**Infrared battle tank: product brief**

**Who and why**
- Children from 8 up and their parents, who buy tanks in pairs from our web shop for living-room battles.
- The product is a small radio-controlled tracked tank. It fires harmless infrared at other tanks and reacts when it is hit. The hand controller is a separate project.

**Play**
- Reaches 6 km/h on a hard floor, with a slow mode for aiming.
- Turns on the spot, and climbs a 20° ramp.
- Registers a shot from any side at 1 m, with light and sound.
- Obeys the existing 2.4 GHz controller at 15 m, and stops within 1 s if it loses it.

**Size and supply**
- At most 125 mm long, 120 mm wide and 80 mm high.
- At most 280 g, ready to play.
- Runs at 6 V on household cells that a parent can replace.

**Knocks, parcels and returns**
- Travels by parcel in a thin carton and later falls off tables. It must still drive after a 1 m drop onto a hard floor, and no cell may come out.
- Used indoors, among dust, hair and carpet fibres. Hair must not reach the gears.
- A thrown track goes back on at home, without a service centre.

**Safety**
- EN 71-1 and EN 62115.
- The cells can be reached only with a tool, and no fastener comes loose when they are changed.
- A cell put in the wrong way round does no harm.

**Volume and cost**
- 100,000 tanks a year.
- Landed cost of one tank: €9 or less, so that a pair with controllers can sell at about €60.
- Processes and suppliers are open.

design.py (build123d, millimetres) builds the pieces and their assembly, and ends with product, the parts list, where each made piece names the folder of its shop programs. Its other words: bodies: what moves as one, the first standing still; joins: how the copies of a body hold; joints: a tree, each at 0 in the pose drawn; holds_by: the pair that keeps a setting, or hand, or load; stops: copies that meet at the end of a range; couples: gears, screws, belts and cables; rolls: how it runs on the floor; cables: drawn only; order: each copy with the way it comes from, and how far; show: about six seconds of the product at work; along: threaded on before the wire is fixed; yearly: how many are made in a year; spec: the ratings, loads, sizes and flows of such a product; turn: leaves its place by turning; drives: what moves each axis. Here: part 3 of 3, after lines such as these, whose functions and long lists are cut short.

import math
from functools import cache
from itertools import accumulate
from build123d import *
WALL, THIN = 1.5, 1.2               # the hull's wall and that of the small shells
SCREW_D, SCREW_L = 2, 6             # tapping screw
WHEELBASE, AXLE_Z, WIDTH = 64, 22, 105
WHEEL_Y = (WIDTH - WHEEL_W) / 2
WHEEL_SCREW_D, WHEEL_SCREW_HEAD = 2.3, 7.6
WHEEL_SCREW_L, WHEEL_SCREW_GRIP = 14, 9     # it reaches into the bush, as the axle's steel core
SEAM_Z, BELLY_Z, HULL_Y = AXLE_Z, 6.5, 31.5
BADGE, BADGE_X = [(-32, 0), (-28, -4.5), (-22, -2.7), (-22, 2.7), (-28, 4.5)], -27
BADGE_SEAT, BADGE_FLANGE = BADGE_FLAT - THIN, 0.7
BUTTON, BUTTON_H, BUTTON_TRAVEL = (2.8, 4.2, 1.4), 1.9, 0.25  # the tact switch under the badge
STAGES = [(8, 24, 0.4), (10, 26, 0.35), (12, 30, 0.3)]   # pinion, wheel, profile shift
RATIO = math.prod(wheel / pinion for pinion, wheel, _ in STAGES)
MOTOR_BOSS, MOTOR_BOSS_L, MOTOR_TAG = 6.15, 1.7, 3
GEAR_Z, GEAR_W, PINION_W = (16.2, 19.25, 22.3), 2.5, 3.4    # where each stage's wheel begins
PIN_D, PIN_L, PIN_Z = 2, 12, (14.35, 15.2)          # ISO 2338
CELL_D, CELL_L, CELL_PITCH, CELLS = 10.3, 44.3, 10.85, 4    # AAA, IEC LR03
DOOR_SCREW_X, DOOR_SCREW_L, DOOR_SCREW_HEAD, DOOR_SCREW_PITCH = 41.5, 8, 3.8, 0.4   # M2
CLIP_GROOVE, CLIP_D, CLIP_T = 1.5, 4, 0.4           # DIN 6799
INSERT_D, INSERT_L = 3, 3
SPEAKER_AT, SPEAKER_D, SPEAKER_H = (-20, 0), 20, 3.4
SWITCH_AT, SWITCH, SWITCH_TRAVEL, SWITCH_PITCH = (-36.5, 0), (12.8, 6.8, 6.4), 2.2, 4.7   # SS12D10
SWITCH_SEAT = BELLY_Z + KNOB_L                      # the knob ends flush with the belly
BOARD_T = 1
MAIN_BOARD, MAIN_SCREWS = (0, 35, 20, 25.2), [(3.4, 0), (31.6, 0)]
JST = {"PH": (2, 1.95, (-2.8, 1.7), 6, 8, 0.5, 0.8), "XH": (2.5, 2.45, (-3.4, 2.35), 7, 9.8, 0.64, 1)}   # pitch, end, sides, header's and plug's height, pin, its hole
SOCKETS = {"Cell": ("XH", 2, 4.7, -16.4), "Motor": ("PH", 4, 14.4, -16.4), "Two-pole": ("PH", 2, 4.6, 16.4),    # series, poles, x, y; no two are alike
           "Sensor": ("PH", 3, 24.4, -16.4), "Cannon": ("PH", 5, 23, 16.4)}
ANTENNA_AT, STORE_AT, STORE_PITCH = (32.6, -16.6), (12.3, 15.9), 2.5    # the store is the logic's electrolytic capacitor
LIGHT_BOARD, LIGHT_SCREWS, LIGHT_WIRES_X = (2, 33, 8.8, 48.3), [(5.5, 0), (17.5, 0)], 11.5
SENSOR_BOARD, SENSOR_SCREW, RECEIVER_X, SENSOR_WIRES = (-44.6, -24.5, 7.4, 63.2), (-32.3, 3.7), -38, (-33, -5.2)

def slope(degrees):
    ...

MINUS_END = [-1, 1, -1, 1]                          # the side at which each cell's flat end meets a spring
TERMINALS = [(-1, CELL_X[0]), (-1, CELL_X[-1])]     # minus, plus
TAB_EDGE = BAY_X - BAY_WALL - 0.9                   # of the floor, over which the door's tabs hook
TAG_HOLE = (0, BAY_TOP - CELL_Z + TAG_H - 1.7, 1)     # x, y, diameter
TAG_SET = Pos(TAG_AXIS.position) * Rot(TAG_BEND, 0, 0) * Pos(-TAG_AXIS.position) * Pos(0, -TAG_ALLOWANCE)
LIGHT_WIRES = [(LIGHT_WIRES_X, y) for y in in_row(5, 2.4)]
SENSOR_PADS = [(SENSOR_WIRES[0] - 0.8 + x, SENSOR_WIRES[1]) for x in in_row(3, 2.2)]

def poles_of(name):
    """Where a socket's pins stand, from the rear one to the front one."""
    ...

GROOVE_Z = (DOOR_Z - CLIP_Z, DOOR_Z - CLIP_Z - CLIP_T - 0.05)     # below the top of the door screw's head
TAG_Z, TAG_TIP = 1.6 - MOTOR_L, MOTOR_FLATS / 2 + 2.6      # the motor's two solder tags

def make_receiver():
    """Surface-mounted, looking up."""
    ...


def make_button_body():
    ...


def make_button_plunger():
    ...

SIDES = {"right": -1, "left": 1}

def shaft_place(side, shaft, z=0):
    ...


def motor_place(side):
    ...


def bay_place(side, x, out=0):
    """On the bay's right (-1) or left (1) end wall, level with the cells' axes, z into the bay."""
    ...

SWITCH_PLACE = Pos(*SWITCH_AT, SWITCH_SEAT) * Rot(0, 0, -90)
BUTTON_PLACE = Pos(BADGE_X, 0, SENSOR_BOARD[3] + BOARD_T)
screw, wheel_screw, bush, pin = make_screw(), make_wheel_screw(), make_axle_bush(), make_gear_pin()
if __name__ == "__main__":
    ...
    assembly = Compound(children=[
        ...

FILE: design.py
        Pos(*SENSOR_SCREW, SENSOR_BOARD[3] + BOARD_T) * screw,  # Sensor board screw-1
        Pos(RECEIVER_X, 0, SENSOR_BOARD[3] + BOARD_T) * Rot(0, 0, 90) * make_receiver(),  # Infrared receiver-1
        BUTTON_PLACE * make_button_body(),  # Button body-1
        BUTTON_PLACE * make_button_plunger(),  # Button plunger-1
    ])


# ================================================================ The product
GREY, RED, BLACK, WHITE = "#4b4538 plastic", "#dc2a1e plastic", "#1b1b1d plastic", "#f1f1ee plastic"
GEAR = "#f0ead8 plastic"
SCREWS = ["Hull", "Plate", "Bush", "Case", "Cover", "Board", "Barrel", "Muzzle", "Light board", "Canopy", "Cap", "Sensor board"]
MOTOR = "FA-130 brushed DC motor 6 V, 18000 rpm, 1.5 mN m, knurled shaft"
SLIDE_SWITCH, TACT_SWITCH = "slide switch SS12D10, 3 A", "tact switch 4.2 x 2.8 x 1.9, 2 N, 50 mA"
MOTOR_RPM, MOTOR_RATED, MOTOR_PEAK, EFFICIENCY = 18000, 0.0015, 0.0022, 0.9**3      # unloaded; N m at 0.6 A and at the driver's limit, 0.83 A; three greased spur stages


def made(name, material, finish, **more):
    return {name: {"folder": name.lower().replace(" ", "_"), "material": material, "finish": finish, **more}}


def bought(name, finish, material, grams):
    return {"bought": name, "finish": finish, "material": material, "grams": grams}


def copies(name, *numbers):
    return [f"{name}-{n}" for n in numbers]


def point(place, *at):
    return [round(v, 3) for v in (place * Pos(*at)).position]


def put(names, way=None, travel=40):
    return {"put": [names] if isinstance(names, str) else names, **({"from": way, "travel": travel} if way else {})}


def wire(d, colour, *corners):
    """A lead through the hull: straight runs, and at each corner a bend of three diameters' radius."""
    run = [Vector(*p) for p in corners]
    ways = [(b - a).normalized() for a, b in zip(run, run[1:])]
    through = [(run[0], ways[0])]
    for p, before, after in zip(run[1:], ways, ways[1:]):
        reach = 3.1 * d * slope(before.get_angle(after) / 2)
        through += [(p - before * reach, before), (p + after * reach, after)]
    through.append((run[-1], ways[-1]))
    return {"d": d, "finish": f"{colour} plastic", "through": [["hull", list(p), list(way)] for p, way in through]}


def into_plug(name, pole, z):
    """The last corner of a lead, at height z, and its end in the plug."""
    x, y = poles_of(name)[pole]
    return (x, y, z), (x, y, MAIN_BOARD[3] + BOARD_T + JST[SOCKETS[name][0]][4])


def service_loop(name, pole, z):
    """A harness from the upper hull lies in a loop under the shoulder, so that the hull opens far enough to pull its plug."""
    (first, side), (last, end) = poles_of(name)[0], into_plug(name, pole, z)
    return *((x, math.copysign(y, side), z) for x, y in ((first - 2.7, 11), (first - 2.7, 21.5), (9, 21.5), (9, 27), (last[0], 27))), last, end


ABOVE, BELOW, AHEAD, BEHIND = [0, 0, 1], [0, 0, -1], [1, 0, 0], [-1, 0, 0]
bodies, joints, couples, drives, joins = {"hull": []}, [], [], [], []
motor_steps, train_steps, wheel_steps = [], [], []
for n, (name, side) in enumerate(SIDES.items(), 1):
    out = [0, side, 0]
    drive, idler = f"{name} drive", f"{name} idler"
    shafts = [f"{name} motor", f"{name} first gear", f"{name} second gear", drive]
    gears = [f"{gear_}-{n}" for gear_ in ("Pinion", "First gear", "Second gear", "Output gear")]
    pair = (2 * n - 1, 2 * n)
    wheel_steps += [{"group": f"{name} side", "steps": [put(f"Side plate-{n}"), put(copies("Axle bush", *pair), out, 15), put(copies("Bush screw", *pair), [0, -side, 0], 15)]},
                    put(f"@{name} side", out, 25), put(copies("Plate screw", *pair), out, 30)]
    wheels = {drive: (f"Drive wheel-{n}", n), idler: (f"Idler wheel-{n}", n + 2)}
    bodies.update({shafts[0]: [f"Motor rotor-{n}", gears[0]], shafts[1]: [gears[1]], shafts[2]: [gears[2]], drive: [gears[3], f"Wheel screw-{n}"], idler: []})
    for body, (wheel_, k) in wheels.items():
        bodies[body].append(wheel_)
        wheel_steps += [put(wheel_, out, 30), put(f"Wheel screw-{k}", out, 25)]
    wheel_steps.append({"put": [f"Track-{n}"], "in_place": "wound"})    # the endless track is stretched over the teeth from the side
    joints += [{"name": body, "type": "hinge", "on": "hull", "moves": body, "at": point(shaft_place(side, k), 0, 0, (GEAR_Z + (WHEEL_Y,))[k]), "axis": [0, 1, 0]} for k, body in enumerate(shafts)]
    joints.append({"name": idler, "type": "hinge", "on": "hull", "moves": idler, "at": [WHEELBASE / 2, side * WHEEL_Y, AXLE_Z], "axis": [0, 1, 0]})
    couples += [{"follows": shafts[k], "drive": shafts[k + 1], "ratio": -STAGES[k][1] / STAGES[k][0], "between": gears[k:k + 2]} for k in (2, 1, 0)]
    couples.append({"follows": idler, "drive": drive, "between": [f"Idler wheel-{n}", f"Drive wheel-{n}"], "belt": f"Track-{n}"})
    drives.append({"joint": drive, "by": [f"Motor can-{n}", f"Motor rotor-{n}"], "rated": round(MOTOR_RATED * RATIO * EFFICIENCY, 3), "peak": round(MOTOR_PEAK * RATIO * EFFICIENCY, 3),
                   "speed": round(MOTOR_RPM * 6 / RATIO), "brake": False})
    pins = copies("Gear pin", *pair)
    joins += [[gears[0], f"Motor rotor-{n}", "press"], [f"Motor capacitor-{n}", f"Motor can-{n}", "solder"], *([pin_, f"Gear case-{n}", "press"] for pin_ in pins)]
    motor_steps += [{"group": shafts[0], "steps": [put([f"Motor can-{n}", f"Motor rotor-{n}"]), put(gears[0], out, 12), put(f"Motor capacitor-{n}", [side, 0, -side], 10)]},
                    put(f"@{shafts[0]}", [0, 1, 0])]
    train_steps += [put(f"Case screw-{n}", out, 25), put(pins, out, 20), *(put(gear_, out, 20) for gear_ in gears[1:]), put(f"Gear cover-{n}", out, 35),
                    put(copies("Cover screw", *pair), out, 15)]

CONTACTS = {"Terminal plate-1": 1, "Link plate-1": 2, "Link plate-2": 3, "Link plate-3": 4}     # which spring each carries
SOCKET_COPIES = [f"{name} socket-1" for name in SOCKETS]
PLUG_COPIES = [name.replace("socket", "plug") for name in SOCKET_COPIES]
MINUS_TAG, PLUS_TAG = [point(bay_place(side, x) * TAG_SET, 0, TAG_HOLE[1], 0) for side, x in TERMINALS]
SWITCH_COMMON, SWITCH_ON = [point(SWITCH_PLACE, x, y, SWITCH[2] + 3.5) for x, y in ((0, 0.6), (SWITCH_PITCH + 0.4, 0))]
MOTOR_TAGS = {side: [point(motor_place(side), x, TAG_TIP, TAG_Z) for x in (-MOTOR_TAG, MOTOR_TAG)] for side in SIDES.values()}
SPEAKER_PADS = [(SPEAKER_AT[0] + x, SPEAKER_AT[1] + 7.5, BELLY_Z + WALL + 2.6) for x in (-2, 2)]

product = {
    "name": "Revolt infrared battle tank",
    "yearly": 100000,
    "pieces": {
        **made("Chassis", "ABS", GREY), **made("Upper hull", "ABS", GREY), **made("Battery door", "ABS", GREY),
        **made("Side plate", "ABS", RED), **made("Drive wheel", "ABS", RED), **made("Idler wheel", "ABS", RED), **made("Axle bush", "PA6", RED),
        **made("Track", "TPE", "black rubber"), **made("Idler stub", "acetal (POM)", GEAR),
        **made("Gear case", "ABS", WHITE), **made("Gear cover", "ABS", WHITE),
        **made("Pinion", "acetal (POM)", GEAR), **made("First gear", "acetal (POM)", GEAR), **made("Second gear", "acetal (POM)", GEAR), **made("Output gear", "acetal (POM)", GEAR),
        **made("Barrel", "ABS", BLACK), **made("Muzzle", "ABS", RED), **made("Lens", "PC", "clear"), **made("Left window", "PC", "clear"), **made("Right window", "PC", "clear"),
        **made("Canopy", "PC", "#ecece8 plastic"), **made("Sensor cap", "PC", BLACK), **made("Badge", "ABS", RED),
        **made("Link plate", "steel DC01", "nickel", set=True), **made("Terminal plate", "steel DC01", "nickel", set=True), **made("Cell spring", "spring steel", "nickel"),
        **made("Main board", "FR4", "green"), **made("Light board", "FR4", "green"), **made("Sensor board", "FR4", "black"),
        **{f"{name} screw": {"bought": f"TAPPING {SCREW_D}x{SCREW_L}"} for name in SCREWS},
        "Wheel screw": {**bought(f"washer-head tapping screw {WHEEL_SCREW_D} x {WHEEL_SCREW_L}", "nickel", "steel", 0.45),
                        "threads": [{"male": True, "d": WHEEL_SCREW_D, "pitch": -1, "from": [0, 0, 0], "to": [0, 0, -WHEEL_SCREW_L]}]},
        "Door screw": {**bought(f"captive countersunk screw M{SCREW_D} x {DOOR_SCREW_L}, grooved for a clip", "nickel", "steel", 0.19),
                       "threads": [{"male": True, "d": SCREW_D, "pitch": DOOR_SCREW_PITCH, "from": [0, 0, round(GROOVE_Z[1], 2)], "to": [0, 0, -DOOR_SCREW_L]}]},
        "Door clip": {"bought": f"DIN6799 {CLIP_GROOVE}"},
        "Door insert": {"bought": f"INSERT M{SCREW_D}x{INSERT_L}"},
        "Gear pin": {"bought": f"ISO2338 {PIN_D}x{PIN_L}"},
        "Cell": {"bought": "CELL AAA", "grams": 11.5},
        "Motor can": bought(MOTOR, "zinc steel", "steel", 11.5),
        "Motor rotor": bought(MOTOR, "steel", "steel", 4.5),
        "Motor capacitor": bought("ceramic disc capacitor 100 nF 50 V", "#c8762c plastic", "ceramic", 0.1),
        "Switch body": bought(SLIDE_SWITCH, "zinc steel", "steel", 1.3),
        "Switch slider": bought(SLIDE_SWITCH, BLACK, "PA6", 0.2),
        "Button body": bought(TACT_SWITCH, "zinc steel", "steel", 0.05),
        "Button plunger": bought(TACT_SWITCH, BLACK, "PA6", 0.01),
        "Speaker": bought("speaker 20 mm, 8 ohm 0.5 W", "zinc steel", "steel", 2.2),
        "Infrared emitter": bought("infrared LED 3 mm, 940 nm, 50 mA", "clear", "epoxy", 0.15),
        "Flash lamp": bought("red LED 5 mm, 20 mA", "clear", "epoxy", 0.3),
        "Infrared receiver": bought("infrared receiver IRM-H638T, 38 kHz, 3.3 V", BLACK, "epoxy", 0.1),
        **{f"{name} {part}": bought(f"JST {series} {kind}, {poles} poles, {3 if series == 'XH' else 2} A", WHITE, "PA6", round(0.06 * poles, 2))
           for name, (series, poles, *_) in SOCKETS.items() for part, kind in (("socket", "header"), ("plug", "crimp housing"))},
    },

    "bodies": {**bodies, "switch": ["Switch slider-1"], "button": ["Badge-1", "Button plunger-1"]},
    "joins": [
        *joins,
        *([plate, f"Cell spring-{k}", "solder"] for plate, k in CONTACTS.items()),
        *([plate, "Chassis-1", "stake"] for plate in [*CONTACTS, "Terminal plate-2"]),      # each tag is bent over the bay's roof, not upset
        ["Switch body-1", "Chassis-1", "glue"], ["Speaker-1", "Chassis-1", "glue"], ["Door insert-1", "Chassis-1", "press"],
        *([name, "Main board-1", "solder"] for name in SOCKET_COPIES),
        *([a, b, "press"] for a, b in zip(PLUG_COPIES, SOCKET_COPIES)),                     # a friction latch, which pulls off by hand
        ["Infrared emitter-1", "Light board-1", "solder"], ["Flash lamp-1", "Light board-1", "solder"], ["Infrared receiver-1", "Sensor board-1", "solder"],
        ["Lens-1", "Muzzle-1", "glue"], ["Left window-1", "Barrel-1", "glue"], ["Right window-1", "Barrel-1", "glue"], ["Button body-1", "Sensor board-1", "solder"],
    ],
    "joints": [*joints, {"name": "power", "type": "slide", "on": "hull", "moves": "switch", "at": [*SWITCH_AT, SWITCH_SEAT + 1], "axis": [0, -1, 0], "range": [-SWITCH_TRAVEL, 0],
                         "holds_by": ["Switch slider-1", "Switch body-1"]},
               {"name": "button", "type": "slide", "on": "hull", "moves": "button", "at": [BADGE_X, 0, BADGE_SEAT], "axis": BELOW, "range": [0, BUTTON_TRAVEL],
                "holds_by": ["Button plunger-1", "Button body-1"]}],
    "stops": [*({"joint": "power", "at": at, "between": ["Switch slider-1", "Switch body-1"]} for at in (-SWITCH_TRAVEL, 0)),
              *({"joint": "button", "at": at, "between": ["Button plunger-1", "Button body-1"]} for at in (0, BUTTON_TRAVEL))],
    "couples": couples,
    "drives": drives,
    "rolls": {"along": [1, 0, 0], "wheels": [[f"{name} {wheel_}", f"{wheel_.title()} wheel-{n}"] for n, name in enumerate(SIDES, 1) for wheel_ in ("drive", "idler")]},
    # Supply rails:
    #   6 V, 1.3 A at the rated load and 1.9 A at most, from four AAA cells through the slide switch, a 1.5 A resettable fuse against shorts
    #     and a MOSFET against reversed cells: the motor driver and the speaker.
    #   3.3 V, 0.12 A from the main board's regulator, behind a diode and 470 uF: controller, radio, light board and sensor board.
    # Motors: the two bridges of a DRV8411 (1.65 to 11 V, 2 A each), by the four motor wires. Its shunts limit each to 0.83 A; the controller reads them, and cuts
    #   a motor that stays at the limit for a second. Timer outputs pulse between drive and brake: 40 % at most in the slow mode for aiming, 100 % in the fast one.
    #   There are no holding brakes or encoders.
    # Speaker: transistor Q1, by the speaker pair. Emitter, flash lamp and ready lamps: three controller outputs, by the five cannon wires.
    # Hit sensor and button: one controller input, by the three sensor wires; a shot pulses it, and the button holds it low.
    # The switch cuts everything; the controller brakes both motors when the radio is lost.
    "cables": [
        wire(1, "red", PLUS_TAG, (*PLUS_TAG[:2], 27), (22, -26, 27), (-8.6, -26, 27), (-8.6, -23, 10), (SWITCH_ON[0], -20, 10), (SWITCH_ON[0], -11.5, 10), (SWITCH_ON[0], -11.5, SWITCH_ON[2]), SWITCH_ON),
        wire(1, "red", SWITCH_COMMON, (-32.4, 0, SWITCH_COMMON[2]), (-32.4, -11.5, SWITCH_COMMON[2]), (-32.4, -11.5, 10), (-32.4, -18.5, 10), (-8.6, -20.5, 10), (-8.6, -20.5, 39.3),
             *into_plug("Cell", 0, 39.3)),
        wire(1, "black", MINUS_TAG, (*MINUS_TAG[:2], 40.3), *into_plug("Cell", 1, 40.3)),
        *(wire(1, colour, tag, (tag[0], -17.8 + 1.4 * k, tag[2]), (-8.4, -17.8 + 1.4 * k, 23.5), (-8.4, -17.8 + 1.4 * k, 32), (-3 - 2 * k, 2 * k - 12.8, 37.6 + 1.1 * k), *into_plug("Motor", k, 37.6 + 1.1 * k))
          for k, (colour, tag) in enumerate(zip(("blue", "yellow"), MOTOR_TAGS[1]))),
        *(wire(1, colour, tag, (tag[0] - 1.6, tag[1], tag[2] + 1.6), (tag[0] - 0.5, 10 - 1.4 * k, 54), (-25, 10 - 1.4 * k, 54), (-17.2, 10 - 1.4 * k, 41), (2, 10 - 1.4 * k, 41),
               (8.6 - 1.4 * k, -2 - 0.6 * k, 35.4), (17.4 - 2 * k, -8 - 0.4 * k, 35.4), *into_plug("Motor", 3 - k, 39.2))
          for k, (colour, tag) in enumerate(zip(("blue", "yellow"), MOTOR_TAGS[-1]))),
        *(wire(0.8, colour, pad, (pad[0], 20.6 - 1.2 * k, 10.6), (-8.5, 20.6 - 1.2 * k, 10.6), (-8.5, 20.6 - 1.2 * k, 37 + k), *into_plug("Two-pole", k, 37 + k))
          for k, (colour, pad) in enumerate(zip(("white", "grey"), SPEAKER_PADS))),
        *(wire(0.8, colour, (*at, LIGHT_BOARD[3]), (*at, 37 + 0.9 * k), *service_loop("Cannon", k, 37 + 0.9 * k))
          for k, (colour, at) in enumerate(zip(("red", "black", "yellow", "white", "orange"), LIGHT_WIRES))),
        *(wire(0.8, colour, (*at, SENSOR_BOARD[3]), (*at, 53.8 + k), (-25, at[1] - 2 + k, 53.8 + k), (-17.2, k - 10.4, 41), (2, k - 10.4, 41), *service_loop("Sensor", k, 38 + 1.2 * k))
          for k, (colour, at) in enumerate(zip(("green", "black", "red"), SENSOR_PADS))),
        wire(0.8, "white", (*ANTENNA_AT, MAIN_BOARD[3] + BOARD_T), (*ANTENNA_AT, 32), (29, -24, 32), (10, -27, 32)),   # antenna, a quarter wave
    ],
    "order": [
        put("Chassis-1"), put("Door insert-1", ABOVE, 20),
        *(step for plate, k in CONTACTS.items() for step in (
            {"group": f"contact {k}", "steps": [put(plate), put(f"Cell spring-{k}", [0, -MINUS_END[k - 1], 0], 10)]}, put(f"@contact {k}", BELOW, 25))),
        put("Terminal plate-2", BELOW, 25),
        put(["Switch body-1", "Switch slider-1"], ABOVE, 30), put("Speaker-1", ABOVE, 30),
        {"group": "gear block", "steps": [put("Gear case-1"), *motor_steps, put("Gear case-2", [0, 1, 0]), *train_steps]},
        put("@gear block", ABOVE, 30),
        put(copies("Idler stub", 1, 2), ABOVE, 20),
        {"group": "main board", "steps": [put("Main board-1"), put(SOCKET_COPIES, ABOVE, 10)]},
        put("@main board", ABOVE, 30), put(copies("Board screw", 1, 2), ABOVE, 30),
        {"group": "cannon", "steps": [
            put("Barrel-1"), put(["Left window-1", "Right window-1"], BELOW, 20), put("Canopy-1", ABOVE, 25), put("Canopy screw-1", BELOW, 25),
            {"group": "light board", "steps": [put("Light board-1"), put("Infrared emitter-1", ABOVE, 15), put("Flash lamp-1", BELOW, 15)]},
            put("@light board", BELOW, 25), put(copies("Light board screw", 1, 2), BELOW, 20),
            {"group": "muzzle", "steps": [put("Muzzle-1"), put("Lens-1", BEHIND, 20)]},
            put("@muzzle", AHEAD, 25), put(copies("Muzzle screw", 1, 2), BEHIND, 75)]},
        {"group": "top", "steps": [
            put("Upper hull-1"),
            {"group": "sensor", "steps": [put("Sensor board-1"), put("Infrared receiver-1", ABOVE, 10), put(["Button body-1", "Button plunger-1"], ABOVE, 10)]},
            put("@sensor", ABOVE, 15), put("Sensor board screw-1", ABOVE, 15),
            {"group": "cap", "steps": [put("Sensor cap-1"), put("Badge-1", BELOW, 15)]},
            put("@cap", ABOVE, 20), put(copies("Cap screw", 1, 2), BELOW, 50),
            put("@cannon", ABOVE, 45), put([*copies("Barrel screw", 1, 2, 3, 4), *copies("Canopy screw", 2, 3)], BELOW, 50)]},
        put(PLUG_COPIES, ABOVE, 20), put("@top", ABOVE), put(copies("Hull screw", 1, 2, 3, 4), BELOW, 30),
        *wheel_steps,
        *(put(f"Cell-{k}", BELOW, 20) for k in range(1, CELLS + 1)),
        {"group": "door", "steps": [put("Battery door-1"), put("Door screw-1", BELOW, 15), put("Door clip-1", AHEAD, 10)]},
        {"put": ["@door"], "turn": {"at": [TAB_EDGE - 0.1, 0, BELLY_Z + WALL], "axis": [0, 1, 0], "angle": 20}, "path": [[3.6, 0, -1.3], [0, 0, -20]]},
    ],
    "show": [
        {"move": {"button": BUTTON_TRAVEL}, "seconds": 0.2},
        {"move": {"button": 0}, "seconds": 0.2},
        {"move": {"roll": 130}, "seconds": 1.6},
        {"light": True, "seconds": 0.8},
        {"move": {"roll": -60}, "seconds": 1.8},
        {"light": True, "seconds": 0.8},
        {"move": {"roll": 0}, "seconds": 1},
    ],
    "spec": {"size": [110, WIDTH, 70], "grams": 255, "volts": 6},
}
